**Product: bin elevator workcell**

An assembly bench served by two bin elevators, one for parts coming in and one for goods going out. Each elevator stacks and destacks bins.

**Who needs it, and why**
- Small assembly shops, where one standing operator now bends to the floor and reaches overhead for bins.
- We build to order, about 20 cells a year, usually one per customer.

**Must fit**
- Stacking bins 600 x 400 mm, 120 or 150 mm high, nesting 10 mm deep.
- The customer's dolly, 4.6 kg: 600 x 400 mm deck, underside 150 mm above the floor, four castors with 100 mm wheels, 284 mm apart across and 480 mm along. The operator's pair swivels, with 25 mm of trail.
- 400 V three-phase supply with neutral and earth; 2.2 kW for the cell.

**Targets**
- 15 kg a bin; 60 kg of bins in one elevator at any time.
- Rim of the bin in use at 900 to 1,150 mm.
- Next bin ready within 15 s.
- Each elevator also stores at least eight finished-with 150 mm bins.
- Bench tool presses with 1,000 N and withdraws at least 200 mm above the workpiece holder. Workpiece base up to 100 x 60 mm.
- Whole cell within 3.0 m wide, 2.4 m deep and 3.5 m high; under 900 kg.

**Duty and place**
- Dry, heated hall. Two shifts, about 300 bin changes a day in each elevator.

**Safety**
- Guard distances to ISO 13855.
- No bin may drop when power fails. A broken drive part must not let the load fall freely.

**Cost**
- 45,000 euros a cell in parts and labour.
- No more than 2,000 euros of tooling made only for this product.

---

## What the bins ask of the cell

Sixty kilograms of bins, a 4.6 kg dolly and a carriage of about 20 kg weigh (60 + 4.6 + 20) x 9.81 = 830 N. I allow 900 N with friction.

The harder demand is storage. Eight 150 mm bins nest to 150 + 7 x 140 = 1,130 mm. Space for them, and the way the lift reaches under a dolly, set the layout.

## Store overhead, lift from behind

| Choice | Taken | Weighed against it | Why it loses |
|---|---|---|---|
| Store | above the pick opening | a second stack beside each tower | two more 530 mm cages take the cell from 2.7 to about 3.8 m wide |
| Lift | forks cantilevered from masts behind | platform between side columns | a 30 mm runner and a 45 mm post on four sides add 300 mm, which uses up the 3.0 m |
| Drive | roller chain | screw of 10 mm lead | 250 mm/s needs 1,500 rpm over 2 m, too fast for a slender screw |
| Holding bins | ledges under the rims | friction clamps | 600 N at friction 0.2 needs 1,500 N on each side, kept up without power |
| Frame | bolted slotted profile | welded steel | a 3 m weldment needs a jig to hold 2 mm of bin play; the tooling budget does not cover one |

The operator rolls a dolly in under a lintel. The forks raise it until the top bin passes two latches, which keep that bin and all above it. The rest comes down to working height. The other tower can run the same moves in reverse.

Held 150 mm bins have their undersides at 1,715 mm. Eight of them top out at 2,845 mm and need 150 mm more during a hand-over, so 2,995 mm. The top brace's underside is at 3,125 mm in a cage 3,170 mm high.

## The lift axis

The fork tops work from 136 to 1,836 mm, with 25 mm more to a buffer at each end.

- **Force:** a 0.55 kW gearmotor at 1,380 rpm through 22:1, at 70% efficiency, gives 58 N m. On a 19-tooth sprocket of 38.6 mm pitch radius that is 1,500 N, against the 900 N needed.
- **Speed:** 1,380 / 22 / 60 x 19 x 12.7 mm = 252 mm/s.
- **Brake:** 5 N m x 22 / 0.0386 m = 2,850 N at the chain, against 830 N of weight.
- **Guides:** the bins' centre is 461 mm ahead of the chain. Bins and dolly give 634 N x 0.461 m = 292 N m. Shared by two pairs of runner blocks 300 mm apart, that is about 490 N a block, before the carriage's own weight. The chain also runs 150 mm off the middle, and 830 N x 0.15 m = 125 N m adds about 210 N sideways on each block. Catalogues rate size 20 blocks above 10 kN, so they carry this easily.
- **Forks:** each 31.75 x 63.5 x 3 mm tube takes 317 N at 334 mm from its root. That is 106 N m on 8,490 mm³, or 12 MPa.

The fork tips narrow to 6.35 mm blades, because the dolly's swivel castors need a 150 mm circle beside them. An 8 mm lug on each blade keeps a raised dolly from being pulled out.

## If the chain goes slack

The chain pulls on a lever behind the carriage plate, 35 mm from its pivot. A spring pushes the other way with about 47 N at 81 mm, equal to some 109 N at the chain. The empty carriage hangs with 180 N, so the lever stays up. If the chain or the coupling breaks, the spring throws the lever's nose into a notched strip on the mast.

A worn brake does not release the lever: the sinking load still has to turn gearbox and motor, which keeps the chain taut. Before each shift, with the forks empty, the controller therefore runs the motor at its rated 3.8 N m against the closed brake, and blocks the lift if the encoder turns. A sound brake holds 5 N m; a full load asks 830 N x 0.0386 m / 22 = 1.5 N m of it.

The notches are 60 mm apart. The strip is clamped to the mast by five screws in its slot and should slip at about 7 kN, which softens the stop. That figure is an estimate to be tested.

## Latches that lock under load

Each ledge reaches 12 mm under the rim and carries 300 N. The load acts about 26 mm inside the pivot and presses the pawls' tails against a stop rod with 7.8 N m. The solenoid gives only 30 N x 36 mm = 1.1 N m, so a full stack cannot be released by mistake. With no load, the solenoid has 30 N against a spring that rises to about 19 N.

A few empty bins do not lock the latches this way. The controller therefore opens them only after the lift has raised the held bins by 10 mm. One sensor on each latch proves it open and another proves it shut.

## Pressing without loading the table

The electric cylinder stands 220 mm ahead of its column. At 1,000 N the column sees 220 N m; a 101.6 x 3 mm square tube has 37,800 mm³, so 6 MPa. Column and workpiece stand share one 19 mm plate, which closes the force loop above the table. The nest's pocket is 110 x 70 mm.

## How the pieces are made

At 20 cells a year, stock sections and laser-cut blanks serve the cost aim. Drilling jigs are the main tooling; the hollow bin guides need an extrusion die too if no catalogue section fits.

| Pieces | Material | Process | What it asks of the shape |
|---|---|---|---|
| Posts, masts, rails | aluminium 6063-T6 | sawn, drilled, tapped | square ends; 9 mm holes for the hex key |
| Base, head, carriage and fixture plates, table | aluminium 6061-T6 | laser-cut, then drilled and tapped | flat outlines |
| Bearing housings, motor bracket, chain yoke | aluminium 6061-T6 | milled, bored or reamed | one axis height for housings and bracket |
| Panels and mast guards | PC, 5 mm | routed | rounded corners |
| Side and front bin guides | aluminium 6063-T6 | sawn, drilled | constant section |
| Rear, entry and deck guides | HDPE | sawn or milled | countersunk screws |
| Forks, bench base, column | mild steel S235 | sawn, laser-cut, welded, painted | vent holes in closed tubes |
| Latch housings, brackets | mild steel S235, zinc | laser-cut, bent | one sheet thickness |
| Pawls, catch lever, notched strip | wear steel 450 HB | laser-cut; pawl and lever bores reamed | flat profiles |
| Shafts, pins, rods | steel C45 | turned or faced from bar | plain steps |
| Tower post covers, bin trays | stainless 304 | laser-cut, bent | open folds |
| Lift and rear covers | aluminium 5052-H32, painted | laser-cut | flat sheets |

Motors, chain, rails, sprockets, bearings, sensors, light curtains, enclosures and controls are bought. We make no circuit board.

## Cables

The cables to the latches and the touchscreen box rise in ducts behind the masts and leave through grommets. An energy chain of 38 mm radius feeds the carriage. At the lower buffer its two ends differ by 889 mm in height, so it needs 889 + 38π = 1,008 mm; it is 1,060 mm long.

## Building and servicing a tower

1. Build the drive aside and lower it onto dowels in the base plate. Stand the masts.
2. Run the carriage onto the rails and let it draw the second rail parallel to the first.
3. Build the side frames flat, then stand them on the plate.
4. Fit the head plate and idler; lay and tension the chain.
5. Slide bars and panels down the post slots.
6. Fit cabinet, covers, curtains and latches, then wire.

The rear cover gives access to the drive. The chain has 28 mm of take-up. A lower front pane comes out only after the members above it, which is the price of screwless panes.

## Check against the brief

- **Bins and dolly:** met; guides leave 2 mm each side, and the lowered lugs pass 6 mm under the deck.
- **15 kg a bin, 60 kg a tower:** met by calculation; 900 N needed, 1,500 N available, 300 N on each ledge. At worst that bends a ledge with 300 N x 233 mm / 4 = 17.5 N m on 213 mm³, or 82 MPa; S235 yields at 235 MPa, and the forks see only 12 MPa. The 60 kg counts bins on the dolly and in the latches together.
- **Rim at 900 to 1,150 mm:** met; 1,005 mm with tall bins and 1,015 mm with low ones before a hand-over, 1,075 and 1,105 mm after the 650 mm return.
- **Next bin in 15 s:** to be tested. Travel and latches take about 7 s; creeping at 50 mm/s near the lintel adds 4 s, and near the floor 2 s more.
- **Eight stored bins:** met; there is room for nine.
- **Press:** 1,000 N rated; 228 mm clear above the nest's screw heads, where 200 mm is asked; met. A 100 x 60 mm base fits.
- **Size:** about 2.70 x 2.11 x 3.18 m as drawn. Width and height met, against 3.0 and 3.5 m; depth to be checked once the towers' curtains have their new place.
- **Mass under 900 kg:** rated 750 kg, which is what a count with every guard and guide comes to; to be weighed.
- **Supply:** 2 x (550 + 120) + 575 = 1.9 kW before motor losses. Lifting takes 900 N x 0.252 m/s / 0.7 = 324 W of each motor's 550 W, which leaves room for them; rated 2.2 kW, to be measured.
- **Duty:** 300 changes at about 11 s is under an hour of running a day; wear to be tested. Zinc, paint and blackening suit the dry, heated hall.
- **ISO 13855, bench:** to be tested. The beams are 274 mm before the nest; a 0.1 s stop needs 200 mm, and that time must be measured.
- **ISO 13855, towers: missed.** The curtain is only about 80 mm before the bins. The lift creeps near the lintel and floor; the rest needs a risk assessment on site. Before release the lift's stopping time must be measured and the curtains moved forward to suit, with the gaps to posts and lintel closed. A 0.1 s stop needs 200 mm: 120 mm more reach to the bins, and a cell at most 2.23 m deep; above 0.18 s, or 360 mm, the depth may pass 2.4 m. The model still shows the curtains in their old place with the gaps open.
- **Power failure:** brake, spring-closed latches and load locking hold the bins; to be tested.
- **Broken drive:** to be proved by a drop test.
- **Cost and tooling:** not costed. Profile, laser-cut plate, one chain per lift and bought controls serve them. Before release, a priced parts list with labour hours must be held against the 45,000 euros, and the jigs and any guide die against the 2,000.

design.py (build123d, millimetres) builds the pieces and their assembly, and ends with product, the parts list, where each made piece names the folder of its shop programs. Its other words: bodies: what moves as one, the first standing still; joins: how the copies of a body hold; joints: a tree, each at 0 in the pose drawn; stops: copies that meet at the end of a range; loops: pins that close a linkage; couples: gears, screws, belts and cables; springs: their two ends; cables: drawn only; order: each copy with the way it comes from, and how far; show: about six seconds of the product at work; stands: false if it is held, hung or bolted down; mounted: what a wall, door or bench holds; carries: the load of its use; yearly: how many are made in a year; spec: the ratings, loads, sizes and flows of such a product; drives: what moves each axis; tools: tool points with their payload. Part 1 of 5:

FILE: design.py
"""Bin elevator workcell: two chain-lift towers that stack and destack 600 x 400 bins, with the assembly bench between them."""
import math
from collections import defaultdict
from contextlib import contextmanager

from build123d import *


X, Y, Z = Vector(1, 0, 0), Vector(0, 1, 0), Vector(0, 0, 1)
ORIGIN = (0, 0, 0)
CUT = Mode.SUBTRACT
SIDES = (-1, 1)
UPRIGHT = (Align.CENTER, Align.CENTER, Align.MIN)

# ---------------------------------------------------------------- stock and standards
SKIN, SHEET, PLATE, SLAB, HEAVY = 1.52, 3.04, 6.35, 12.7, 19.05
PITCH = {3: 0.5, 4: 0.7, 5: 0.8, 6: 1, 8: 1.25, 10: 1.5, 12: 1.75, 16: 1.5}  # M16 is fine: cable glands, and the ISO 15552 rod end
CLEAR = {3: 3.4, 4: 4.5, 5: 5.5, 6: 6.6, 8: 9, 10: 11}
SCREW_LENGTHS = (8, 10, 12, 16, 20, 25, 30, 35, 40, 45)
HEADS = {  # diameter, height, key
    "Cap": {3: (5.5, 3, 2.5), 4: (7, 4, 3), 5: (8.5, 5, 4), 6: (10, 6, 5), 8: (13, 8, 6), 10: (16, 10, 8)},
    "Button": {4: (7.6, 2.2, 2.5), 5: (9.5, 2.75, 3), 6: (10.5, 3.3, 4), 8: (14, 4.4, 5), 10: (17.5, 5.5, 6)},
    "Sunk": {6: (13.44, 3.72, 4), 8: (17.92, 4.96, 5), 10: (22.4, 6.2, 6)},
}
NORMS = {"Cap": "ISO4762", "Button": "ISO7380", "Sunk": "ISO10642"}
WASHER, PIVOT_WASHER = (18, 6.4, 1.6), (23, 8.4, 4)  # ISO 7093, DIN 6340
NYLON_NUTS = {4: (7, 3.2, 5), 6: (10, 5.2, 7), 8: (13, 6.8, 9.2)}  # ISO 10511: flats, hexagon, height
RIVET_NUT, END_PLAY = (9, 6, 14), 0.2
BUTTON_HOLE = 22.3  # IEC 60947-5-1
SENSOR_D, SENSOR_L, SENSOR_REACH = 12, 45, 32  # M12 x 1 barrel, face to lock nut
PHOTOCELL_HOLES = (-16, -4)
TOOTHED_WASHER, LUG_T, LUG_L, LUG_BARREL = (11, 6.4, 0.7), 0.8, 22, 5.5  # DIN 6798 A, DIN 46234
EARTH_GRIP = TOOTHED_WASHER[2] + LUG_T
RAMP = 60  # the saw's angle on the ends of guides and forks
RAMP_RUN = math.tan(math.radians(RAMP))

# 45 series profile, slot 10
P = 45
SLOT_W, SLOT_LIP, SLOT_DEPTH, CORE_D = 10.2, 3, 13.5, 8.5
END_TAP, KEY_HOLE = 26, 9
PANEL_T, PANEL_GRIP, PANEL_SEAT, GLASS_ROOM = 5, 9, 12, 1.5

# ---------------------------------------------------------------- cell layout
# x, y and turn on the floor; hand: the side that faces the operator; fork: height of the forks as drawn
TOWERS = {
    "left": dict(at=(-940, 20, 3.5), hand=1, fork=432, bin="Tall bin", stack=4, eye_x=5),
    "right": dict(at=(965, 45, -7.5), hand=-1, fork=672, bin="Low bin", stack=3, eye_x=-117),
}
BENCH_AT = (-110, 1160, 0)

# ---------------------------------------------------------------- tower cage (x from its middle, y from its front)
WIDTH, HEIGHT, CAGE_DEPTH, DEPTH = 530, 3170, 735, 950
OUTER, INNER, POST_X = WIDTH / 2, WIDTH / 2 - P, (WIDTH - P) / 2
FRONT_Y, MID_Y, REAR_Y = P / 2, CAGE_DEPTH / 2, CAGE_DEPTH - P / 2
BAR_L, SIDE_L = WIDTH - 2 * P, CAGE_DEPTH - 2 * P
MAST_TOP = 2230
LINTEL_Z, MID_BAR_Z, TOP_Z = 1460, 1780, HEIGHT - P / 2
LOW_RAIL_Z, LATCH_RAIL_Z, REAR_BAR_Z = 150, 1700, MAST_TOP - P / 2
FRONT_BARS, SIDE_RAILS, REAR_BARS = (LINTEL_Z, MID_BAR_Z, TOP_Z), (LOW_RAIL_Z, LATCH_RAIL_Z, TOP_Z), (REAR_BAR_Z, TOP_Z)
BRACE_Y = 87
GUIDE_T, GUIDE_FLOOR, GUIDE_GROOVE, GUIDE_SPREAD, GUIDE_Z0 = 18, 3, 16, 160, 30
FRONT_GUIDE_Z0 = 1660
SPINE_W, SPINE_Z0 = 44.45, 1650
STRIP_W, STRIP_T, STRIP_Z0 = 35, 10, SPINE_Z0 + SLAB * RAMP_RUN
STRIP_SCREWS, TAIL_SCREWS = (2280, 2535, 2790, 3045), (1730, 1940, 2150)
ENTRY_T, ENTRY_H, ENTRY_END = 20, 50, 62
KICK_Z = (SLAB + SLOT_DEPTH, LOW_RAIL_Z - P / 2)  # clear pane under the low rail
DECK_GUIDE_H, DECK_GUIDE_END, DECK_GUIDE_SCREWS, DECK_RAIL_PITCH = 40, MID_Y - GUIDE_SPREAD - P / 2 - 1, (69, 175), 200
DECK_GUIDE_START, DECK_GUIDE_LANDS = 15, (GUIDE_T, 14)  # its thickness before and behind the hollow
COVER_Z, COVER_OUT, COVER_SCREWS = (20, 1500), 36, [z + s * 10.5 for z in (175, 760, 1345) for s in SIDES]
WING_Z, WING_W, WING_T, WING_SCREWS, START_BUTTON = (950, 1500), 127, 2.28, (1100, *COVER_SCREWS[-2:]), (58, 1033)
CURTAIN_Z, CURTAIN_SCREWS, CURTAIN_LEAD_Y = (52, 1457), (42, 1472), -16  # the lowest beam passes over the entry guides
SADDLE_AT, SADDLE_PITCH = (99, 1170), 20
EYE_PLATE_PITCH, EYE_DROP = 40, 30
FULL_EYE_DROP = 210  # the sensor sees the last bin that leaves a hand-over's room under the top brace
NOTICE = (180, 125)
GUARD_SCREWS, GUARD_GAP = (80, 775, 1465, 2160), 5
PANELS = {  # clear width and height of each opening
    "Lower front": (BAR_L, MID_BAR_Z - LINTEL_Z - P),
    "Upper front": (BAR_L, TOP_Z - MID_BAR_Z - P),
    "Kick": (SIDE_L, KICK_Z[1] - KICK_Z[0]),
    "Lower side": (SIDE_L, LATCH_RAIL_Z - LOW_RAIL_Z - P),
    "Upper side": (SIDE_L, TOP_Z - LATCH_RAIL_Z - P),
    "Rear": ((BAR_L - P) / 2, TOP_Z - REAR_BAR_Z - P),
}

# ---------------------------------------------------------------- bins and dolly: 600 x 400 module, ISO 3394
BIN_W, BIN_L, BIN_FOOT, BIN_BAND, WORK_DROP = 400, 600, 10, 30, 650
BIN_H = {"Tall bin": 150, "Low bin": 120}
BIN_PLAY = 2  # to the guides, all round
BIN_Y = P + GUIDE_T + BIN_PLAY + BIN_L / 2
DECK_T, DOLLY_H, DOLLY_WHEEL, DOLLY_TRAIL, DOLLY_TREAD, DOLLY_PAD = 3, 150, 100, 25, 30, (60, 80, 3)
DOLLY_CASTOR_X, DOLLY_CASTOR_Y, DOLLY_CASTOR_H = 142, 240, DOLLY_H - DOLLY_PAD[2]
SWIVEL_Y, SWIVEL_D = BIN_Y - DOLLY_CASTOR_Y, DOLLY_WHEEL + 2 * DOLLY_TRAIL + 2  # the circle in which a wheel swivels

# ---------------------------------------------------------------- touchscreen box (from the middle of its back)
BOX_W, BOX_H, BOX_D, LID_D, BOX_WALL = 250, 300, 95, 15, 3
BOX_X, BOX_Z = 266, 1652
BOX_FIXINGS = (-110, 110)
LID_SCREWS = [(x * (BOX_W / 2 - 11), z * (BOX_H / 2 - 11)) for x in SIDES for z in SIDES]
HMI, HMI_CUTOUT, HMI_GLASS, HMI_Z = (174, 142), (156, 124), (126, 95), -9
LAMP_AT, STOP_Z, RESET_Z, SIDE_BUTTON_Y = (62, -117), 90, 3, -35
BOX_TERMINALS, BOX_TERMINAL_Z = (90, 30, 28), 45
LABEL, LABEL_Z = (162, 62), 115
TOP_GLANDS, GLAND_Y, BACK_GLAND = (-55, 0, 85), -65, (-90, 0)

# ---------------------------------------------------------------- lift
MAST_X, MAST_Y = POST_X, 825
MAST_IN, MAST_CORES = MAST_X - P / 2, (MAST_Y + P / 2, MAST_Y + 3 * P / 2)
FACE_Y, FACE_W, ARM_SLOT, STACK_EYE, EYE_LEAD_Z, EYE_LEAD_D = 745, 340, 20, (-107, 1025), 980, 12
STIFFENER, STIFFENER_X = (19.05, 28.575), 140
STIFFENERS = [(s * STIFFENER_X, FACE_Y + SKIN + STIFFENER[1] / 2) for s in SIDES]
FACE_SCREWS, FACE_HOLE = (60, 770, 1480, 2190), 6.2
STANDOFF, BACK_SCREWS = DEPTH - MAST_Y - 2 * P, [(s * MAST_X, z) for s in SIDES for z in (80, 780, 1820, 2160)]
RAIL_Z0, RAIL_L, RAIL_W, RAIL_H, RAIL_PITCH, RAIL_SEAT = 45, 2140, 20, 17.5, 60, 9  # size 20 profile rail, ISO 12090
RAIL_HOLES = range(20, RAIL_L, RAIL_PITCH)
RAIL_TACKS, RAIL_CAP = RAIL_HOLES[::5], (9.5, 2.5)  # the screws that hold a rail until it is aligned; the caps over all screws
BLOCK_W, BLOCK_L, BLOCK_H, BLOCK_HOLES = 44, 77.5, 30, [(x * 16, z * 18) for x in SIDES for z in SIDES]
BLOCK_TAP = 6
BUFFER_D, BUFFER_H, BUFFER_X = 30, 35, 100
STROKE, OVERRUN = 1700, 25

# carriage: z from the top of the forks
FORK_W, FORK_H, TUBE_WALL, FORK_X, FORK_Y = 31.75, 63.5, 3, 81, 154
FORK_MITRE, FORK_CAP = FORK_W * RAMP_RUN, (58, 60)
NOSE_X, NOSE_END, NOSE_H, LUG_H = FORK_X - (FORK_W + PLATE) / 2, 215, 55, 8
FRONT_GUIDE_X = NOSE_X  # a fork's lug passes up the guide's groove
BEAM_Y, BEAM_W, ARM_X, ARM_T, ARM_TOP, ARM_SCREWS = 699, FORK_W, 172, 15.88, 110, (-45, 20, 90)
BACK_Y = MAST_Y - BLOCK_H
PLATE_Y = BACK_Y - SLAB
BUFFER_Y = BACK_Y - SLAB / 2
BLOCK_Z, PLATE_TOP = (-24, 276), 316
FORK_LOW = SLAB + BUFFER_H + FORK_H
FORK_HIGH = FORK_LOW + STROKE + 2 * OVERRUN
HUMP_TOP = MAST_TOP - BUFFER_H - FORK_HIGH
TIE_Y, TIE_Z, TIE_H, FLOOR_EYE_X, FLOOR_EYE_PITCH = 125, -30, 32, -30, 36
DOLLY_STOP, DOLLY_STOP_Y, DOLLY_STOP_EAR, DOLLY_EYE = (200, 62, 25), BIN_Y + BIN_L / 2 + 0.5, SENSOR_REACH + 0.5, (-80, 13)
DOLLY_STOP_SCREWS = [(s * 40, BEAM_Y + BEAM_W / 2) for s in SIDES]
LIMIT_X, LIMIT_Y = 200, BACK_Y + 2
LIMIT_HEEL = LIMIT_Y + SENSOR_REACH - SHEET
LIMIT_Z = (FORK_LOW + OVERRUN - FORK_H - 10, FORK_LOW + OVERRUN - FORK_H + 40, FORK_HIGH - OVERRUN + PLATE_TOP + 10)
SPLITTER_AT, SPLITTER_PITCH, LEAD_HOLE, LEAD_HOLE_D = (-60, 110), 70, (-180, 125), 18

# energy chain to the carriage, 1060 long, hanging in a loop between its guide and the cabinet
LOOP_X, LOOP_W, LOOP_H, LOOP_R, LOOP_Z, LOOP_FIXED_Z = -100, 22, 15, 38, 270, 1270
LOOP_END, LOOP_FLOOR, LOOP_SCREWS, LOOP_BLOCK = 50, 3, (18, 38), (22.225, 31.75)
LOOP_FRONT = BACK_Y + LOOP_BLOCK[1]
LOOP_BACK = LOOP_FRONT + LOOP_H + 2 * LOOP_R
TROUGH_T, TROUGH_X, TROUGH_Z, TROUGH_SCREWS = 1.9, -118, (290, 1330), [(934, z) for z in (930, 1230)]

# 08B-1 chain to ISO 606, with its drive and tensioner
LINK, TEETH, LINKS, ROLLER_D, CHAIN_W, CHAIN_H, TOOTH_W = 12.7, 19, 340, 8.51, 17, 11.8, 7.2
INNER_LINK_W, OUTER_LINK_GAP, LINK_PLATE_T = 11.3, 11.44, 1.5
K2_HEIGHT, K2_W, K2_L, K2_HOLES = 8.89, 36.4, 23.2, [(x * LINK, y * LINK / 2) for x in SIDES for y in SIDES]  # K2 attachment, ISO 606
PITCH_R = LINK / 2 / math.sin(math.pi / TEETH)
CENTRES = (LINKS - TEETH) * LINK / 2
CHAIN_X, DRIVE_Y, DRIVE_Z = -150, 865, 85
IDLER_Z = DRIVE_Z + CENTRES
BEARINGS = {"6204": (20, 28.6, 47, 14), "6202": (15, 21.4, 35, 11)}  # bore, inner ring, outside, width
HOUSING_T, HOUSING_FOOT, HOUSING_GAP, HOUSING_R, BRACKET_R, MOTOR_X = 24, 20, 40, 32, 48, 6
TOE, TOE_SCREW, DOWEL, DOWEL_Y = 26, 14, (6, 20), 20
DOWEL_PRESS, DOWEL_SLIP = DOWEL[0] - 0.03, DOWEL[0] + 0.07
HOUSING_SEAT, HOUSING_LIP, LEAD_IN = (47, 14 + END_PLAY), 41, 0.5  # H7, bearing 6204
PEDESTALS = [(CHAIN_X + s * (HOUSING_GAP + HOUSING_T / 2), HOUSING_R) for s in SIDES] + [(MOTOR_X - HOUSING_T / 2, BRACKET_R)]
HOUSING_SCREWS = [(x, DRIVE_Y + s * (r + TOE_SCREW)) for x, r in PEDESTALS for s in SIDES]
DOWELS = [(x, DRIVE_Y + s * DOWEL_Y) for x, _ in PEDESTALS for s in SIDES]
HUB_L, KEY, KEY_L, KEY_SEAT = 28, 6, 25, 3.5  # DIN 6885 A
SHAFT_X = CHAIN_X - HOUSING_GAP - 14
COLLAR_END = 14 + HOUSING_GAP - TOOTH_W / 2
SHAFT_STEPS = ((20.01, 14), (26, COLLAR_END), (20.01, 110), (19.01, 150))  # diameter and end of each step; seats k6
COUPLING_X, COUPLING_D, COUPLING_L, COUPLING_HUB, SET_SCREW_L = -84, 55, 78, 30, 16
SHAFT_KEYS = ((20, COLLAR_END + HUB_L / 2), (19, COUPLING_X + COUPLING_HUB / 2 - SHAFT_X))
DRIVE_SPACER = (26, 20.1, HOUSING_GAP + TOOTH_W / 2 - HUB_L)
GEAR_SPIGOT, GEAR_SCREWS = 60, [(y * 30, z * 30) for y in SIDES for z in SIDES]
GEAR_SEAT, GEAR_LIP = (GEAR_SPIGOT, 4), COUPLING_D + 3  # H7
OUTPUT_L, OUTPUT_KEY = 40, -26
MOTOR_AT, MOTOR_D, TERMINAL_TOP, ENCODER_TOP = (55, 5), 139, 260, 470
YOKE_W, YOKE_T, YOKE_GAP, YOKE_TOP, JACK_X = 80, 30, 34 + 2 * END_PLAY, 70, 28
JACK_L, JACK_IN, JACK_TAP = 90, 24, 28  # studs: 28 of take-up, and two links come out after 12.7
IDLER_SPACER, AXLE_D, AXLE_END, AXLE_SPAN = (20, 15.1, 4), 14.99, 5, YOKE_W + 2 * END_PLAY
CLIP_D, CLIP_T, CLIP_GROOVE = 12, 1.3, 1.35  # DIN 6799
AXLE_STEPS = ((AXLE_D, AXLE_END - CLIP_GROOVE), (CLIP_D, AXLE_END), (AXLE_D, AXLE_END + AXLE_SPAN), (CLIP_D, AXLE_END + AXLE_SPAN + CLIP_GROOVE), (AXLE_D, AXLE_SPAN + 2 * AXLE_END))

# fall catch: x and z from its pivot
CATCH_X, CATCH_Z, CATCH_SWING, CATCH_PLAY, CATCH_ARM, CATCH_BORE = -185, 200, 10, 0.5, 12, 20
CATCH_OUTLINE = [(-17, 17), (46, 17), (54, CATCH_ARM), (120, CATCH_ARM), (120, -4), (110, -CATCH_ARM), (54, -CATCH_ARM), (46, -17), (14, -17),
                 (-2, -60), (-21, -63), (-21, -54), (-17, -25)]
CARRIER_X, CARRIER_BORE, CARRIER_TAP, CARRIER_WINDOW = CHAIN_X - CATCH_X, 16, 13, 28
CARRIER_STEPS = ((CARRIER_BORE - 0.08, SLAB + CATCH_PLAY), (38, SLAB + CATCH_PLAY + 9))
STRAND = DRIVE_Y - PITCH_R - BACK_Y  # from the carriage plate to the pitch line
SPIGOT_D, SPIGOT_L, PIVOT_TAP = 16, 12, 16
PIVOT_STEPS = ((SPIGOT_D - 0.03, SPIGOT_L), (CATCH_BORE - 0.08, SPIGOT_L + SLAB + 2 * CATCH_PLAY), (24, 29))
ABUTMENT_X, ABUTMENT_H, ABUTMENT_SCREWS, CATCH_SPRING_X, SLACK_EYE_X = (59, 125), 34, (67, 95), 81, 112
ABUTMENT_RELIEF = (96, 22)
# At the chain the spring gives 109 N at rest, 92 N as the nose reaches the rack and 72 N fully in.
# The empty carriage hangs on it with 180 N; a falling one drags chain and sprockets with 35 N.
CATCH_SPRING = dict(wire=1.2, outer=12, active_coils=15, free_length=70, fitted_length=28)
SPRING_POCKET, CATCH_SPRING_Y, CATCH_PIN_D, CATCH_PIN_HOLE = 12.5, 8, 10, 9.97
CATCH_PIN = Vector(100, 0, -CATCH_ARM - CATCH_PIN_D / 2).rotate(Axis.Y, CATCH_SWING)
RACK_Z0, RACK_PITCH, RACK_TOOTH, RACK_NOTCHES, RACK_Y, RACK_W = 184, 60, 18, 31, BACK_Y + 2, 65
RACK_L, PACKING_W = RACK_NOTCHES * RACK_PITCH + RACK_TOOTH, 40
RACK_SCREWS = range(39, RACK_NOTCHES * RACK_PITCH, 450)  # five M6: the rack slips in its slot at about 7 kN, and so brakes a fall
CHAIN_GUIDE_Z, CHAIN_GUIDE_H, CHAIN_GUIDE_EAR = (700, 1500), 25, 9

# drive cabinet (from the middle of its back)
CABINET_W, CABINET_H, CABINET_D, CABINET_WALL, CABINET_Z = 300, 600, 155, 1.5, 1200
CABINET_X = MAST_IN - CABINET_W / 2
CABINET_FIXINGS = [(y - MAST_Y, z) for y in MAST_CORES for z in (-250, 250)]
TROUGH_BOSSES = [(-CABINET_W / 2, y - MAST_Y, z - CABINET_Z) for y, z in TROUGH_SCREWS]
CHASSIS, CHASSIS_T, CHASSIS_Y, CHASSIS_SCREWS = (260, 550), 1.9, 12, [(x * 115, z * 260) for x in SIDES for z in SIDES]
DOOR_SCREWS = [(x * (CABINET_W / 2 - 9), z * (CABINET_H / 2 - 9)) for x in SIDES for z in SIDES]
DIN_L, DIN_H, DIN_Z, DIN_SCREW_X = 250, 7.5, (-190, -20, 165), 100  # top-hat rail, EN 60715
ENTRY_SLOT, ENTRY_Y, MAIN_SWITCH = (250, 30), 50, (-90, -120)
DEVICES = {  # width, height, depth, rail, places along it
    "Terminal strip": (246, 50, 46, 0, (0,)),
    "Breaker": (54, 85, 70, 1, (-95,)),
    "Contactor": (45, 77, 86, 1, (-42, 5)),
    "Safety relay": (22.5, 99, 114, 1, (42,)),
    "Relay block": (19, 80, 90, 1, (66,)),
    "Power supply": (40, 125, 113, 1, (102,)),
    "Inverter": (60, 180, 122, 2, (-60,)),
    "Curtain relay": (22.5, 99, 114, 2, (-15,)),
    "Controller": (124, 100, 80, 2, (62,)),
}
MAINS_AT, LEADS_AT, COIL_Y = (-62, 900), (202, 900), 845  # glands in the head plate, each plumb over one in the cabinet's roof
EARTH_AT, STUD_L, CABINET_STUD_Y, DOOR_STUD_X = (-55, 935), 12, 100, 80
DUCT_Z, DUCT_W, DUCT_SCREWS, GROMMET_AT, GROMMET_HOLE = (900, 1660), 30, (885, 1675), (931, 1740), 26

# ---------------------------------------------------------------- latch: outward and up from its pivot
LATCH_Z, LATCH_SWING, NOSE_IN, NOSE_Z = 1765, 25, 32, 70
LEDGE_W, LEDGE_L, LEDGE_SCREW_X, LEDGE_TAP = 31.75, 252, -12, 12
CHEEK_Y, PAWL_Y, BUSH_FLANGE, BUSH_D, PIN_D, TIE_ROD_D = 128, 123, 4, 16, 12.7, 9.525  # rods of stock bar
BUSH_STEPS, BUSH_BORE, ROD_TAP = ((BUSH_D + 0.09, SLAB), (22, SLAB + BUSH_FLANGE)), 12.9, 16
LATCH_FRONT, LATCH_BACK, LATCH_TOP, LATCH_SCREW_Y = -13, OUTER - INNER, 85, 90
LATCH_ROOF_X, LATCH_ROOF_Y, LATCH_ROOF_Z = (P + PANEL_T) / 2 + 2, CHEEK_Y - 4, LATCH_TOP + 8
HEEL_X, SHUT_EYE = 13, (SLAB / 2 - PAWL_Y, -25)  # the heel stands 3 from its sensor, and leaves the 4 mm range at 2 degrees
STOP_ROD, TIE_ROD, LATCH_EYE_Y = (30, 16), (-7, 36), 70
PLUNGER_STROKE = Vector(TIE_ROD[0], 0, TIE_ROD[1]).rotate(Axis.Y, LATCH_SWING).X - TIE_ROD[0]
CLEVIS_BACK, PLUNGER_D, PLUNGER_L, SOLENOID_L, SOLENOID_SCREWS = 22, 14, 80, 75, ((-18, -24), (18, 24))
LATCH_SPRING = dict(wire=1.1, outer=18, active_coils=5, free_length=45, fitted_length=LATCH_BACK - TIE_ROD[0] - CLEVIS_BACK)

# ---------------------------------------------------------------- bench (x from its middle, y from the front of its base)
BASE_W, BASE_D, BASE_TUBE, BASE_WALL, BASE_Z, KEEL = 1330, 800, 101.6, 3, 215, 127
BASE_TOP, BENCH_ROWS = BASE_Z + BASE_TUBE, (BASE_TUBE / 2, BASE_D - BASE_TUBE / 2)
VENT = 5
CASTOR_X, CASTOR_H, CASTOR_WHEEL, CASTOR_TRAIL, CASTOR_TREAD = 600, BASE_Z - SLAB, 150, 40, 44
LEG_TUBE, LEG_PLATE, LEG_X, LEG_Z, LEG_SCREW_X = (76.2, 44.45), (150, 80), 505, BASE_TOP + SLAB, 62
LEGS = [(s * LEG_X, y) for y in BENCH_ROWS for s in SIDES]
MIDDLE_LEG, LEG_HEAD_D = (-45, 56), 54
SPAN, BENCH_Z0, BENCH_TOP = 1260, 500, 2455
BENCH_POST_X, BENCH_SIDE_L = (SPAN + P) / 2, BENCH_ROWS[1] - BENCH_ROWS[0] - P
SHELF_Z, TABLE_Z, STATION_RAIL_Z, WALL_TOP_Z, VISOR_Z, LAMP_RAIL_Z, CROWN_Z = 610, 900, 1745, 2060, 2110, 2260, 2395
BENCH_FRONT_RAILS = (SHELF_Z, TABLE_Z, VISOR_Z, CROWN_Z)
BENCH_REAR_RAILS = (SHELF_Z, TABLE_Z, STATION_RAIL_Z, WALL_TOP_Z, LAMP_RAIL_Z, CROWN_Z)
BENCH_SIDE_RAILS = (SHELF_Z, TABLE_Z, CROWN_Z)
LEG_L = SHELF_Z - P / 2 - LEG_Z - 2 * PLATE
TABLE_TOP = TABLE_Z + P / 2 + PLATE
BEARER_Y = 600
DECK_MID, DECK_SCREWS = BASE_D / 2 - (P - 10) / 2, [(x * 590, y) for x in SIDES for y in (BENCH_ROWS[0], BEARER_Y)]
FOOT_RAIL_Z, FOOT_RAIL_X, FOOT_RAIL_END = 530, (20, 595), 15
GUSSET_SCREWS = ((600, SHELF_Z), (BENCH_POST_X + P, 560))
PARTS_BIN, TRAY_X, TRAY_Y, TRAY_W, TRAY_L, TRAY_TILT, TRAY_SCREWS = (300, 400, 120), 352, 150, 310, 405, 25, [(x * 110, 390) for x in SIDES]
TRAY_RISE = SKIN * (2 - math.cos(math.radians(TRAY_TILT)) - math.sin(math.radians(TRAY_TILT)))
TRAY_TOE = 14
TRAYS = [Pos(s * TRAY_X, TRAY_Y, TABLE_TOP + TRAY_RISE) * Rot(0, 0, -s * TRAY_TOE) for s in SIDES]
TOOL_Y, COLUMN_Y, COLUMN_TOP, TOOL_STROKE = 380, 600, 1700, 250  # depths and stroke
FIXTURE_TOP, COLUMN_FOOT = TABLE_TOP + HEAVY, 180
FIXTURE_W, FIXTURE_Y, FIXTURE_SCREWS = 390, (20, 480), [(x * 172, y) for x in SIDES for y in (100, 270, 440)]
STAND, STAND_L, STAND_WALL, STAND_SCREW_X, NEST, NEST_SCREWS = 152.4, 250, 5, 108, (200, 110, 56), [(s * 80, s * 25) for s in SIDES]
NEST_POCKET, RISER = (110, 70, 20), (190, 100, 30)
KNOB_X, KNOB_Z, KNOB_STUD = 120, NEST[2] - NEST_POCKET[2] / 2, 70
COLUMN_SCREWS, CYLINDER_SCREWS = [(x * 72, y * 72) for x in SIDES for y in SIDES], [(x * 23.25, y * 23.25) for x in SIDES for y in SIDES]  # ISO 15552, size 50
CYLINDER_W, CYLINDER_L, RAM_D, RAM_OUT, TOOL_HEAD = 66, 920, 25, 35, (150, 60, 125)
TOOL_PLATE, TOOL_SCREW_X, MOTOR_PLUG = (160, 100), 60, (55, 670)
PUNCH_STEPS = ((98, 70), (40, 120))
MONITOR, MONITOR_GLASS, MONITOR_AT, MONITOR_POST_L = (340, 280), (300, 240), (-385, 650, 1550), 810
MONITOR_T, MONITOR_PITCH, VESA = 40, 310, [(x * 50, y * 50) for x in SIDES for y in SIDES]  # VESA 100
CONSOLE, CONSOLE_AT, CONSOLE_GLASS = (280, 420, 200), (620, 1660), (150, 125, 70)
CONSOLE_LUGS = [(BENCH_POST_X - CONSOLE_AT[0], s * (CONSOLE[1] / 2 + 12)) for s in SIDES]
POST_EARTH, TABLE_EARTH = (BENCH_POST_X + P, BENCH_ROWS[0] - P / 2, 1925), (540, 690, TABLE_TOP)
BENCH_CURTAIN_Z, BENCH_CURTAIN_SCREWS = (951, 2065), (941, 2075)
SHIELD, SHIELD_AT, SHIELD_PITCH = (66, 595), (631, 957.5), 500
STATION, STATION_AT = (220, 310, 100), (325, 1615)
STATION_LUGS = [(s * (STATION[0] / 2 + 12), STATION_RAIL_Z - STATION_AT[1]) for s in SIDES]
STOP_BOX, STOP_BOX_Z, LINK_BOX, LINK_BOX_Z, SMALL_LUGS = (80, 90, 55), 1335, (44, 90, 35), 1573, [(0, s * 57) for s in SIDES]
BEACON_X, BEACON_D, BEACON_BASE, BEACON_TIER, BEACON_LUG = 590, 66, 120, 55, -55
PANELS.update({
    "Skirt": (SPAN, TABLE_Z - SHELF_Z - P),
    "Lower wall": (SPAN, STATION_RAIL_Z - TABLE_Z - P),
    "Upper wall": (SPAN, WALL_TOP_Z - STATION_RAIL_Z - P),
    "Visor": ((SPAN - P) / 2, CROWN_Z - VISOR_Z - P),
    "Bench side": (BENCH_SIDE_L, CROWN_Z - TABLE_Z - P),
})


# ================================================================ features
def both(size):
    return -size / 2, size / 2


def facing(way, point=ORIGIN, x_dir=None):
    """A place at point with its z along way."""
    return Plane(origin=point, x_dir=x_dir or (Y if abs(way.X) > 0.9 else X), z_dir=way).location


def block(xs, ys, zs, mode=Mode.ADD):
    with Locations((sum(xs) / 2, sum(ys) / 2, sum(zs) / 2)):
        Box(*(abs(b - a) for a, b in (xs, ys, zs)), mode=mode)


def boss(d, way, length, *points, mode=Mode.ADD):
    with Locations(*[facing(way, p) for p in points]):
        Cylinder(d / 2, length, align=UPRIGHT, mode=mode)


def hole(d, way, depth, *points):
    boss(d, way, depth, *points, mode=CUT)


def drilled(d, way, depth, *points):
    """Blind hole that ends in the drill's point."""
    hole(d, way, depth, *points)
    with Locations(*[facing(way, Vector(p) + way * depth) for p in points]):
        Cone(d / 2, 0, 0.3 * d, align=UPRIGHT, mode=CUT)


def tapped(d, way, depth, *points):
    """Blind thread; the tap drill runs three pitches deeper."""
    hole(d, way, depth, *points)
    drilled(d - PITCH[d], way, depth + 3 * PITCH[d], *points)


def countersunk(d, way, depth, *points):
    """Clearance hole with a seat for an ISO 10642 head."""
    rim = HEADS["Sunk"][d][0] / 2
    hole(CLEAR[d], way, depth, *points)
    with Locations(*[facing(way, p) for p in points]):
        Cone(rim, d / 2, rim - d / 2, align=UPRIGHT, mode=CUT)


def hexagon(flats, z, height, mode=Mode.ADD):
    with BuildSketch(Plane.XY.offset(z)) as section:
        RegularPolygon(flats / 2, 6, major_radius=False)
    extrude(section.sketch, height, mode=mode)


def rounded(w, h, r, plane=Plane.XY, at=(0, 0)):
    with BuildSketch(plane) as section:
        with Locations(at):
            RectangleRounded(w, h, r)
    return section.sketch


def anticlockwise(points):
    area = sum(a[0] * b[1] - a[1] * b[0] for a, b in zip(points, points[1:] + points[:1]))
    return points if area > 0 else points[::-1]


def outline(points, r=0, plane=Plane.XY):
    with BuildSketch(plane) as section:
        Polygon(*anticlockwise(points), align=None)
        if r:
            fillet(section.vertices(), r)
    return section.sketch


def folded(points, t, plane=Plane.XY, r=None):
    """Section of a bent sheet: the metal lies left of the line; the inside radius is r, or one thickness."""
    line = [Vector(p) for p in points]
    ways = [(b - a).normalized() for a, b in zip(line, line[1:])]
    lefts = [Z.cross(w) for w in ways]
    other = [p + (a + b) * (t / (1 + a.dot(b))) for p, a, b in zip(line, lefts[:1] + lefts, lefts + lefts[-1:])]
    with BuildSketch(plane) as section:
        Polygon(*[(p.X, p.Y) for p in line + other[::-1]], align=None)
        for k in range(1, len(line) - 1):
            corners = (other[k], line[k]) if ways[k - 1].cross(ways[k]).Z > 0 else (line[k], other[k])
            for corner, radius in zip(corners, (r or t, (r or t) + t)):
                fillet(section.vertices().sort_by_distance(corner)[0], radius)
    return section.sketch


def stepped(steps, bore=0, edge=0.5):
    """Half section of a turned piece from its (diameter, end) steps, chamfered at both ends."""
    points, start = [], 0
    for d, end in steps:
        points, start = points + [(d / 2, start), (d / 2, end)], end
    first, last = points[0][0], points[-1][0]
    return outline([(bore / 2, 0), (first - edge, 0), (first, edge), *points[1:-1], (last, start - edge), (last - edge, start), (bore / 2, start)], plane=Plane.XZ)


def profile_section(cores):
    """Slotted section, 45 x 45 with one core or 90 x 45 with two."""
    face, lip, floor = P / 2, P / 2 - SLOT_LIP, P / 2 - SLOT_DEPTH
    half = [(face + 1, SLOT_W / 2), (lip, SLOT_W / 2), (lip, 10.5), (12.2, 10.5), (floor, 7.3)]
    slot = anticlockwise(half + [(u, -v) for u, v in half[::-1]])
    with BuildSketch() as section:
        RectangleRounded(P * len(cores), P, 3)
        for x in cores:
            with Locations((x, 0)):
                Circle(CORE_D / 2, mode=CUT)
                for turn in [90, 270] + [0] * (x >= 0) + [180] * (x <= 0):
                    Polygon(*slot, align=None, rotation=turn, mode=CUT)
        with GridLocations(P * len(cores) - 12, P - 12, 2, 2):
            Rectangle(8.4, 8.4, mode=CUT)
        if len(cores) > 1:
            web = [(10, -20.3), (10, -11.3), (13.5, -7.8), (13.5, 7.8), (10, 11.3), (10, 20.3)]
            Polygon(*web, *[(-u, -v) for u, v in web], align=None, mode=CUT)
    return section.sketch


SINGLE, DOUBLE = (0,), both(P)


def profile(length, cores=SINGLE, taps=(0, 1), keys_x=(), keys_y=()):
    """A length of profile along z. taps: the ends that are tapped M10; keys: where the hex key reaches a cross member's end screw."""
    with BuildPart() as part:
        extrude(profile_section(cores), length)
        for end in taps:
            hole(10, -Z if end else Z, END_TAP, *[(x, 0, end * length) for x in cores])
        if keys_x:
            hole(KEY_HOLE, X, 2 * P, *[(-P, 0, z) for z in keys_x])
        if keys_y:
            hole(KEY_HOLE, Y, P, *[(cores[0], -P / 2, z) for z in keys_y])
    return part.part


def tube(w, h, wall, length, holes=()):
    """Rectangular tube along z; holes: (diameter, way, points) through one wall."""
    with BuildPart() as part:
        extrude(rounded(w, h, wall + 1), length)
        extrude(rounded(w - 2 * wall, h - 2 * wall, 1), length, mode=CUT)
        for d, way, points in holes:
            hole(d, way, wall, *points)
    return part.part


def turned(steps, bore=0, edge=0.5):
    with BuildPart() as part:
        revolve(stepped(steps, bore, edge), Axis.Z)
    return part.part


def ring(outside, bore, length):
    return turned([(outside, length)], bore, 0.3)


# ================================================================ tower cage
def make_front_post():
    return profile(HEIGHT - SLAB, taps=(0,), keys_x=[z - SLAB for z in FRONT_BARS], keys_y=[z - SLAB for z in SIDE_RAILS])


def make_rear_post():
    return profile(HEIGHT - SLAB, taps=(0,), keys_x=[z - SLAB for z in REAR_BARS], keys_y=[z - SLAB for z in SIDE_RAILS])


def make_mast():
    return profile(MAST_TOP - SLAB, DOUBLE)


def make_cross_bar():
    return profile(BAR_L)


def make_rear_bar():
    return profile(BAR_L, keys_y=[BAR_L / 2])


def make_side_rail():
    return profile(SIDE_L)


def make_top_rail():
    return profile(SIDE_L, keys_x=[BRACE_Y - P])


def make_mullion():
    return profile(PANELS["Rear"][1])


def guide_section():
    """Hollow guide with bevelled flanks; its screw heads lie in the groove."""
    wall, bevel = 1.8, 10
    web, crest = GUIDE_GROOVE / 2 + wall, P / 2 - bevel
    with BuildSketch() as section:
        Polygon((-P / 2, 0), (P / 2, 0), (P / 2, GUIDE_T - bevel), (crest, GUIDE_T), (-crest, GUIDE_T), (-P / 2, GUIDE_T - bevel), align=None)
        with Locations((0, GUIDE_T)):
            Rectangle(GUIDE_GROOVE, 2 * (GUIDE_T - GUIDE_FLOOR), mode=CUT)
        hollow = [(web, wall), (P / 2 - wall, wall), (P / 2 - wall, 7.2), (11.7, GUIDE_T - wall), (web, GUIDE_T - wall)]
        for s in SIDES:
            Polygon(*anticlockwise([(s * x, y) for x, y in hollow]), align=None, mode=CUT)
    return section.sketch


def ramp():
    """Slopes the lower end of a guide whose back lies on y = 0, so that it leads a rising bin in."""
    extrude(outline([(0, 0), (P, 0), (P, P * RAMP_RUN)], plane=Plane.YZ), P, both=True, mode=CUT)


def bin_guide(z0, screws, ramped=False):
    with BuildPart() as part:
        extrude(guide_section(), HEIGHT - z0)
        hole(CLEAR[6], Y, GUIDE_FLOOR, *[(0, 0, z - z0) for z in screws])
        if ramped:
            ramp()
    return part.part


def make_side_guide():
    return bin_guide(GUIDE_Z0, SIDE_RAILS)


def make_front_guide():
    return bin_guide(FRONT_GUIDE_Z0, FRONT_BARS[1:], ramped=True)


def make_rear_guide():
    with BuildPart() as part:
        block(both(STRIP_W), (0, STRIP_T), (0, HEIGHT - STRIP_Z0))
        ramp()
        countersunk(6, -Y, STRIP_T, *[(0, STRIP_T, z - STRIP_Z0) for z in TAIL_SCREWS + STRIP_SCREWS])
    return part.part


def make_guide_spine():
    # backs the rear guide where it hangs below the mullion
    with BuildPart() as part:
        block(both(SPINE_W), (0, SLAB), (0, HEIGHT - SPINE_Z0))
        ramp()
        hole(CLEAR[6], Y, SLAB, *[(0, 0, z - SPINE_Z0) for z in STRIP_SCREWS])
        hole(6, Y, SLAB, *[(0, 0, z - SPINE_Z0) for z in TAIL_SCREWS])
    return part.part


def pane(opening):
    w, h = PANELS[opening]
    return rounded(w + 2 * PANEL_GRIP, h + 2 * PANEL_SEAT, 4)


def panel(opening):
    with BuildPart() as part:
        extrude(pane(opening), PANEL_T / 2, both=True)
    return part.part


def make_lower_front_panel():
    with BuildPart() as part:
        extrude(pane("Lower front"), PANEL_T / 2, both=True)
        hole(26, Z, PANEL_T, (BOX_X + BACK_GLAND[0], BOX_Z + BACK_GLAND[1] - (LINTEL_Z + MID_BAR_Z) / 2, -PANEL_T / 2))  # cable gland
    return part.part


def make_upper_front_panel():
    return panel("Upper front")


def make_kick_panel():
    return panel("Kick")


def make_lower_side_panel():
    return panel("Lower side")


def make_upper_side_panel():
    """Notched round the latch housing."""
    w, h = SIDE_L / 2 + PANEL_GRIP, PANELS["Upper side"][1] / 2 + PANEL_SEAT
    notch, top = CHEEK_Y + 9, LATCH_Z + LATCH_TOP + 4 - (LATCH_RAIL_Z + TOP_Z) / 2
    with BuildPart() as part:
        extrude(outline([(-w, -h), (-notch, -h), (-notch, top), (notch, top), (notch, -h), (w, -h), (w, h), (-w, h)], 4), PANEL_T / 2, both=True)
    return part.part


def make_rear_panel():
    return panel("Rear")


def make_mast_guard():
    """Closes the side between cage and mast; x is the height, y runs back from the rear post."""
    front = REAR_Y - 18
    with BuildPart() as part:
        extrude(rounded(MAST_TOP - 20, DEPTH - front, 5, at=((MAST_TOP + SLAB) / 2, (DEPTH + front) / 2 - REAR_Y)), PANEL_T)
        hole(7, Z, PANEL_T, *[(z, y - REAR_Y, 0) for z in GUARD_SCREWS for y in (REAR_Y, MAST_CORES[1])])
        hole(GROMMET_HOLE, Z, PANEL_T, (GROMMET_AT[1], GROMMET_AT[0] - REAR_Y, 0))
    return part.part


def make_foot():
    with BuildPart() as part:
        extrude(rounded(85, 70, 5, at=(20, 0)), SLAB)
        countersunk(10, Z, SLAB, ORIGIN)
        hole(13, Z, SLAB, (42, 0, 0))  # floor anchor
    return part.part


def make_entry_guide():
    """Fends the dolly off the post, and ends short of a swivelling wheel; y runs inward."""
    with BuildPart() as part:
        extrude(outline([(-58, 0), (-58, 5), (-12, ENTRY_T), (ENTRY_END - 20, ENTRY_T), (ENTRY_END, 7), (ENTRY_END, 0)], 2), ENTRY_H / 2, both=True)
        countersunk(8, -Y, ENTRY_T, (0, ENTRY_T, 0))
    return part.part


def make_deck_guide():
    """Its ramp centres the dolly's deck before the castors reach the forks, and a swivelled wheel rises through its hollow; y runs inward."""
    front, rear = DECK_GUIDE_LANDS
    with BuildPart() as part:
        extrude(outline([(DECK_GUIDE_START, 0), (DECK_GUIDE_START, 3), (DECK_GUIDE_START + P, front), (SWIVEL_Y, front), (SWIVEL_Y, rear),
                         (DECK_GUIDE_END, rear), (DECK_GUIDE_END, 0)], 1), DECK_GUIDE_H / 2, both=True)
        hole(SWIVEL_D, Z, DECK_GUIDE_H, (SWIVEL_Y, INNER - DOLLY_CASTOR_X, -DECK_GUIDE_H / 2))
        for x, land in zip(DECK_GUIDE_SCREWS, DECK_GUIDE_LANDS):
            countersunk(6, -Y, land, (x, land, 0))
    return part.part


def make_deck_rail():
    with BuildPart() as part:
        extrude(rounded(2 * GUIDE_SPREAD - P - 2, DECK_GUIDE_H, 3), SLAB)
        countersunk(6, -Z, SLAB, *[(x, 0, SLAB) for x in both(DECK_RAIL_PITCH)])
    return part.part


def post_cover(hand, screws):
    """Wraps the light curtain; its origin is the post's outer front edge."""
    line = [(-P + 1, -COVER_OUT), (-15, -COVER_OUT), (0, 15 - COVER_OUT), (0, P - 3)]
    with BuildPart() as part:
        extrude(folded(line[::-1], SKIN, Plane.XY.offset(COVER_Z[0])), COVER_Z[1] - COVER_Z[0])
        hole(CLEAR[6], X, SKIN, *[(0, FRONT_Y, z) for z in screws])
        if hand < 0:
            mirror(about=Plane.YZ, mode=Mode.REPLACE)
    return part.part


def make_outer_post_cover():
    return post_cover(1, COVER_SCREWS)


def make_left_post_cover():
    return post_cover(1, {*COVER_SCREWS, *WING_SCREWS})


def make_right_post_cover():
    return post_cover(-1, {*COVER_SCREWS, *WING_SCREWS})


def button_plate(hand):
    with BuildPart() as part:
        extrude(folded([(SKIN, P - 3), (SKIN, 0), (WING_W, 0), (WING_W, 14)], WING_T, Plane.XY.offset(WING_Z[0])), WING_Z[1] - WING_Z[0])
        hole(CLEAR[6], X, WING_T, *[(SKIN, FRONT_Y, z) for z in WING_SCREWS])
        hole(BUTTON_HOLE, Y, WING_T, (START_BUTTON[0], 0, START_BUTTON[1]))
        hole(CLEAR[4], Y, WING_T, *[(SADDLE_AT[0], 0, SADDLE_AT[1] + z) for z in both(SADDLE_PITCH)])
        if hand < 0:
            mirror(about=Plane.YZ, mode=Mode.REPLACE)
    return part.part


def make_left_button_plate():
    return button_plate(1)


def make_right_button_plate():
    return button_plate(-1)


def make_notice_plate():
    with BuildPart() as part:
        extrude(rounded(*NOTICE, 3), 1)
    return part.part


def make_label_plate():
    with BuildPart() as part:
        extrude(rounded(*LABEL, 2), 1)
    return part.part


def sensor_plate(drop, length):
    with BuildPart() as part:
        extrude(rounded(62, length, 4, at=(0, 20.5 - length / 2)), SKIN)
        hole(CLEAR[6], Z, SKIN, *[(x, 0, 0) for x in both(EYE_PLATE_PITCH)])
        hole(CLEAR[3], Z, SKIN, *[(0, z - drop, 0) for z in PHOTOCELL_HOLES])
    return part.part


def make_sensor_plate():
    return sensor_plate(EYE_DROP, 125)


def make_top_sensor_plate():
    return sensor_plate(FULL_EYE_DROP, FULL_EYE_DROP + 50)


def angle(foot, leg, foot_hole, leg_hole):
    """Bent bracket, 30 wide: the foot lies on z = 0 along x, the leg stands on x = 0. Holes: (diameter, distance from the heel)."""
    with BuildPart() as part:
        extrude(folded([(0, leg), (0, 0), (foot, 0)], SHEET, Plane.XZ), 15, both=True)
        hole(foot_hole[0], Z, SHEET, (foot_hole[1], 0, 0))
        hole(leg_hole[0], X, SHEET, (0, 0, leg_hole[1]))
    return part.part


def make_tie_bracket():
    return angle(38, 38, (CLEAR[8], P / 2), (CLEAR[8], P / 2))


def make_limit_bracket():
    return angle(34, 32, (CLEAR[6], MAST_CORES[0] - LIMIT_HEEL), (SENSOR_D, MAST_IN - LIMIT_X))


def make_energy_chain_guide():
    """Backs the energy chain's fixed leg, and screens the loop from the roller chain."""
    wall = CABINET_X - CABINET_W / 2
    line = [(TROUGH_X, LOOP_FRONT), (TROUGH_X, LOOP_BACK), (wall, LOOP_BACK), (wall, DEPTH - 4)]
    with BuildPart() as part:
        extrude(folded(line, TROUGH_T, Plane.XY.offset(TROUGH_Z[0])), TROUGH_Z[1] - TROUGH_Z[0])
        block((wall - 7, wall), (LOOP_BACK, DEPTH), (TROUGH_Z[0], CABINET_Z - CABINET_H / 2), CUT)
        hole(CLEAR[6], -X, TROUGH_T, *[(wall, y, z) for y, z in TROUGH_SCREWS])
        hole(CLEAR[4], Y, TROUGH_T, *[(LOOP_X, LOOP_BACK, LOOP_FIXED_Z + z) for z in LOOP_SCREWS])
    return part.part


def make_energy_chain_block():
    with BuildPart() as part:
        block(both(LOOP_BLOCK[0]), (0, LOOP_BLOCK[1]), (0, LOOP_END))
        hole(CLEAR[4], Y, LOOP_BLOCK[1], *[(0, 0, z) for z in LOOP_SCREWS])
    return part.part


# ================================================================ lift housing and drive
def make_base_plate():
    ear, front = OUTER + GUARD_GAP + 40, CAGE_DEPTH - P
    with BuildPart() as part:
        half = [(INNER - 10, CAGE_DEPTH - 5), (INNER - 10, front), (OUTER, front), (OUTER, DEPTH - 70), (ear, DEPTH - 70), (ear, DEPTH)]
        extrude(outline(half + [(-x, y) for x, y in half[::-1]], 7), SLAB)
        countersunk(10, Z, SLAB, *[(s * POST_X, REAR_Y, 0) for s in SIDES], *[(s * MAST_X, y, 0) for s in SIDES for y in MAST_CORES])
        countersunk(8, Z, SLAB, *[(x, y, 0) for x, y in STIFFENERS])
        hole(8, Z, SLAB, *[(x, y, 0) for x, y in HOUSING_SCREWS])
        hole(8, Z, SLAB, *[(s * BUFFER_X, BUFFER_Y, 0) for s in SIDES])
        hole(DOWEL_PRESS, Z, SLAB, *[(x, y, 0) for x, y in DOWELS])
        hole(6, Z, SLAB, (*EARTH_AT, 0))
        hole(13, Z, SLAB, *[(s * (ear - 20), DEPTH - 35, 0) for s in SIDES])  # floor anchors
    return part.part


def make_head_plate():
    with BuildPart() as part:
        extrude(rounded(WIDTH, DEPTH - CAGE_DEPTH, 5, at=(0, (DEPTH + CAGE_DEPTH) / 2)), SLAB)
        hole(CLEAR[10], Z, SLAB, *[(s * MAST_X, y, 0) for s in SIDES for y in MAST_CORES], *[(CHAIN_X + s * JACK_X, DRIVE_Y, 0) for s in SIDES])
        hole(8, Z, SLAB, *[(s * BUFFER_X, BUFFER_Y, 0) for s in SIDES], *[(s * POST_X, CAGE_DEPTH + P / 2, 0) for s in SIDES])
        hole(CLEAR[8], Z, SLAB, *[(x, y, 0) for x, y in STIFFENERS])
        hole(16, Z, SLAB, (*MAINS_AT, 0), (*LEADS_AT, 0))  # M16 x 1.5 cable glands
    return part.part


def make_lift_cover():
    """The white face of the lift, with y as the height; the fork arms pass on either side of it."""
    with BuildPart() as part:
        extrude(rounded(FACE_W, MAST_TOP - SLAB - 2, 4, at=(0, (MAST_TOP + SLAB) / 2)), SKIN)
        hole(FACE_HOLE, Z, SKIN, *[(x, z, 0) for x, _ in STIFFENERS for z in FACE_SCREWS])
        hole(CLEAR[3], Z, SKIN, *[(STACK_EYE[0], STACK_EYE[1] + z, 0) for z in PHOTOCELL_HOLES])
        hole(EYE_LEAD_D, Z, SKIN, (STACK_EYE[0], EYE_LEAD_Z, 0))  # sensor lead
    return part.part


def make_cover_stiffener():
    # keeps the white cover off the carriage
    with BuildPart() as part:
        block(both(STIFFENER[0]), both(STIFFENER[1]), (SLAB, MAST_TOP))
        tapped(8, Z, 16, (0, 0, SLAB))
        tapped(8, -Z, 16, (0, 0, MAST_TOP))
        tapped(5, Y, 12, *[(0, -STIFFENER[1] / 2, z) for z in FACE_SCREWS])
    return part.part


def make_slot_guard():
    """Narrows the fork arm's slot; x runs outward from the rear post's slot, y is the height."""
    inner, outer, top = FACE_W / 2 + ARM_SLOT - POST_X, 15, MAST_TOP - P
    with BuildPart() as part:
        extrude(rounded(outer - inner, top - SLAB - 2, 4, at=((inner + outer) / 2, (top + SLAB) / 2)), SHEET / 2, both=True)
        hole(CLEAR[6], Z, SHEET, *[(0, z, -SHEET / 2) for z in GUARD_SCREWS])
        hole(KEY_HOLE + 2, Z, SHEET, *[(0, z, -SHEET / 2) for z in SIDE_RAILS[:2]])  # over the post's key holes
    return part.part


def make_rear_cover():
    # the cabinet stands out through its window, and the slots cool the motor
    with BuildPart() as part:
        extrude(rounded(WIDTH, MAST_TOP - SLAB, 4, at=(0, (MAST_TOP + SLAB) / 2)), SKIN)
        extrude(rounded(CABINET_W + 4, CABINET_H + 4, 2, at=(CABINET_X, CABINET_Z)), SKIN, mode=CUT)
        with BuildSketch():
            with Locations((0, 200), (0, 600)):
                with GridLocations(110, 16, 3, 5):
                    SlotOverall(90, 6)
        extrude(amount=SKIN, mode=CUT)
        hole(CLEAR[6], Z, SKIN, *[(x, z, 0) for x, z in BACK_SCREWS])
    return part.part


def make_nut_bar():
    with BuildPart() as part:
        block(both(HEAVY), (0, PLATE), (0, RAIL_L))
        hole(5, Y, PLATE, *[(0, 0, z) for z in RAIL_HOLES])
    return part.part

def pedestal(r, corner, seat, lip, face_screws=()):
    """A block with a bored seat at the drive's axis height; it stands on two dowels and is screwed down from above."""
    sole = SLAB - DRIVE_Z
    half = [(r + TOE, sole), (r + TOE, sole + HOUSING_FOOT), (r, sole + HOUSING_FOOT), (r, r - corner), (r - corner, r)]
    with BuildPart() as part:
        with BuildSketch() as section:
            Polygon(*half, *[(-x, y) for x, y in half[::-1]], align=None)
            fillet(section.vertices().group_by(Axis.Y)[1].sort_by(Axis.X)[1:3], 7)
        extrude(amount=-HOUSING_T)
        hole(seat[0], -Z, seat[1], ORIGIN)
        hole(lip, -Z, HOUSING_T, ORIGIN)
        chamfer(part.faces().sort_by(Axis.Z)[-1].inner_wires()[0].edges(), LEAD_IN)
        hole(CLEAR[8], Y, HOUSING_FOOT, *[(s * (r + TOE_SCREW), sole, -HOUSING_T / 2) for s in SIDES])
        drilled(DOWEL_SLIP, Y, DOWEL[1] / 2 + 3, *[(s * DOWEL_Y, sole, -HOUSING_T / 2) for s in SIDES])
        if face_screws:
            hole(CLEAR[8], -Z, HOUSING_T, *[(x, y, 0) for x, y in face_screws])
    return part.part


def make_bearing_housing():
    return pedestal(HOUSING_R, 16, HOUSING_SEAT, HOUSING_LIP)


def key_outline(plane, z):
    with BuildSketch(plane) as section:
        with Locations((0, z)):
            SlotOverall(KEY_L, KEY, rotation=90)
    return section.sketch


def make_drive_shaft():
    with BuildPart() as part:
        revolve(stepped(SHAFT_STEPS, edge=1), Axis.Z)
        for d, z in SHAFT_KEYS:
            extrude(key_outline(Plane.YZ.offset(d / 2 - KEY_SEAT), z), KEY, mode=CUT)
    return part.part


def make_drive_spacer():
    return ring(*DRIVE_SPACER)


def make_motor_bracket():
    return pedestal(BRACKET_R, 10, GEAR_SEAT, GEAR_LIP, GEAR_SCREWS)


def make_tensioner_yoke():
    out, gap = YOKE_W / 2, YOKE_GAP / 2
    with BuildPart() as part:
        with BuildSketch() as section:
            Polygon((-out, -18), (-gap, -18), (-gap, 54), (gap, 54), (gap, -18), (out, -18), (out, YOKE_TOP), (-out, YOKE_TOP), align=None)
            fillet(section.vertices().group_by(Axis.Y)[1], 7)
        extrude(amount=YOKE_T / 2, both=True)
        hole(15, X, YOKE_W, (-out, 0, 0))
        tapped(10, -Y, JACK_TAP, *[(s * JACK_X, YOKE_TOP, 0) for s in SIDES])
    return part.part


def make_idler_axle():
    return turned(AXLE_STEPS)


def make_idler_spacer():
    return ring(*IDLER_SPACER)


def make_chain_guide():
    """Steadies the return strand; its origin is the screw on the mast's face."""
    x, y = CHAIN_X + MAST_IN, DRIVE_Y + PITCH_R - MAST_CORES[1]
    gap, floor, back = CHAIN_W / 2 + 1.5, y + CHAIN_H / 2 + 2, 32
    with BuildPart() as part:
        extrude(outline([(0, -14), (CHAIN_GUIDE_EAR, -14), (CHAIN_GUIDE_EAR, 14), (x - gap - 9, 14), (x - gap - 9, 5), (x - gap, 5), (x - gap, floor),
                         (x + gap, floor), (x + gap, 5), (x + gap + 9, 5), (x + gap + 9, back), (0, back)], 3.5), CHAIN_GUIDE_H / 2, both=True)
        hole(CLEAR[6], X, CHAIN_GUIDE_EAR, ORIGIN)
    return part.part


def make_catch_rack():
    """x is the height, y runs back from the toothed edge."""
    with BuildPart() as part:
        with BuildSketch():
            RectangleRounded(RACK_L, RACK_W, 2, align=Align.MIN)
            with Locations((RACK_L / 2, 0)):
                with GridLocations(RACK_PITCH, 0, RACK_NOTCHES, 1):
                    RectangleRounded(RACK_PITCH - RACK_TOOTH, 32, 3.5, mode=CUT)
        extrude(amount=PLATE)
        hole(CLEAR[6], Z, PLATE, *[(z, MAST_CORES[0] - RACK_Y, 0) for z in RACK_SCREWS])
    return part.part


def make_rack_packing():
    """Stands the rack off the mast, clear of the runner blocks."""
    return flat(RACK_L, PACKING_W, SHEET, (CLEAR[6], [(z - RACK_L / 2, 0) for z in RACK_SCREWS]))


# ================================================================ carriage
def make_carriage_plate():
    edge = MAST_X + BLOCK_W / 2
    half = [(edge, -FORK_H), (edge, PLATE_TOP), (145, PLATE_TOP), (130, HUMP_TOP)]
    with BuildPart() as part:
        extrude(outline(half + [(-x, y) for x, y in half[::-1]], 4), SLAB)
        extrude(rounded(170, 250, 25, at=(55, 125)), SLAB, mode=CUT)
        hole(CLEAR[5], Z, SLAB, *[(s * MAST_X + x, z + dz, 0) for s in SIDES for z in BLOCK_Z for x, dz in BLOCK_HOLES])
        hole(CLEAR[8], Z, SLAB, *[(s * (ARM_X + ARM_T / 2), z, 0) for s in SIDES for z in ARM_SCREWS])
        hole(SPIGOT_D, Z, SLAB, (CATCH_X, CATCH_Z, 0))
        hole(CATCH_PIN_HOLE, Z, SLAB, (CATCH_X + CATCH_PIN.X, CATCH_Z + CATCH_PIN.Z, 0))
        hole(6, Z, SLAB, *[(CATCH_X + x, CATCH_Z + CATCH_ARM + ABUTMENT_H / 2, 0) for x in ABUTMENT_SCREWS])
        hole(CARRIER_WINDOW, Z, SLAB, (CHAIN_X, CATCH_Z - 3, 0))
        hole(4, Z, SLAB, *[(LOOP_X, LOOP_Z + z, 0) for z in LOOP_SCREWS])
        hole(4, Z, SLAB, *[(SPLITTER_AT[0], SPLITTER_AT[1] + z, 0) for z in both(SPLITTER_PITCH)])
        hole(LEAD_HOLE_D, Z, SLAB, (*LEAD_HOLE, 0))
    return part.part


def make_fork_arm():
    """x runs forward from the carriage plate."""
    reach = PLATE_Y - BEAM_Y + 5
    with BuildPart() as part:
        extrude(outline([(0, -FORK_H - 8), (reach, -FORK_H - 8), (reach, 10), (35, ARM_TOP), (0, ARM_TOP)], 3), ARM_T / 2, both=True)
        tapped(8, X, 20, *[(0, z, 0) for z in ARM_SCREWS])
    return part.part


def make_fork_beam():
    seats = [(y - BEAM_Y - BEAM_W / 2, FORK_H / 2, ARM_X + x) for x, y in DOLLY_STOP_SCREWS]
    return tube(BEAM_W, FORK_H, TUBE_WALL, 2 * ARM_X, [(RIVET_NUT[0], -Y, seats)])


def make_fork():
    """Its front end is mitred back on the outer side, +x, to lead the dolly's castors past."""
    with BuildPart() as part:
        add(tube(FORK_W, FORK_H, TUBE_WALL, BEAM_Y - FORK_Y, [(VENT, X, [(-FORK_W / 2, 0, MID_Y)])]))
        extrude(outline([(-FORK_W, -FORK_MITRE / 2), (FORK_W, -FORK_MITRE / 2), (FORK_W, 1.5 * FORK_MITRE)], plane=Plane.XZ), FORK_H, both=True, mode=CUT)
    return part.part


def make_fork_cap():
    with BuildPart() as part:
        extrude(rounded(*FORK_CAP, 3), SKIN)
    return part.part
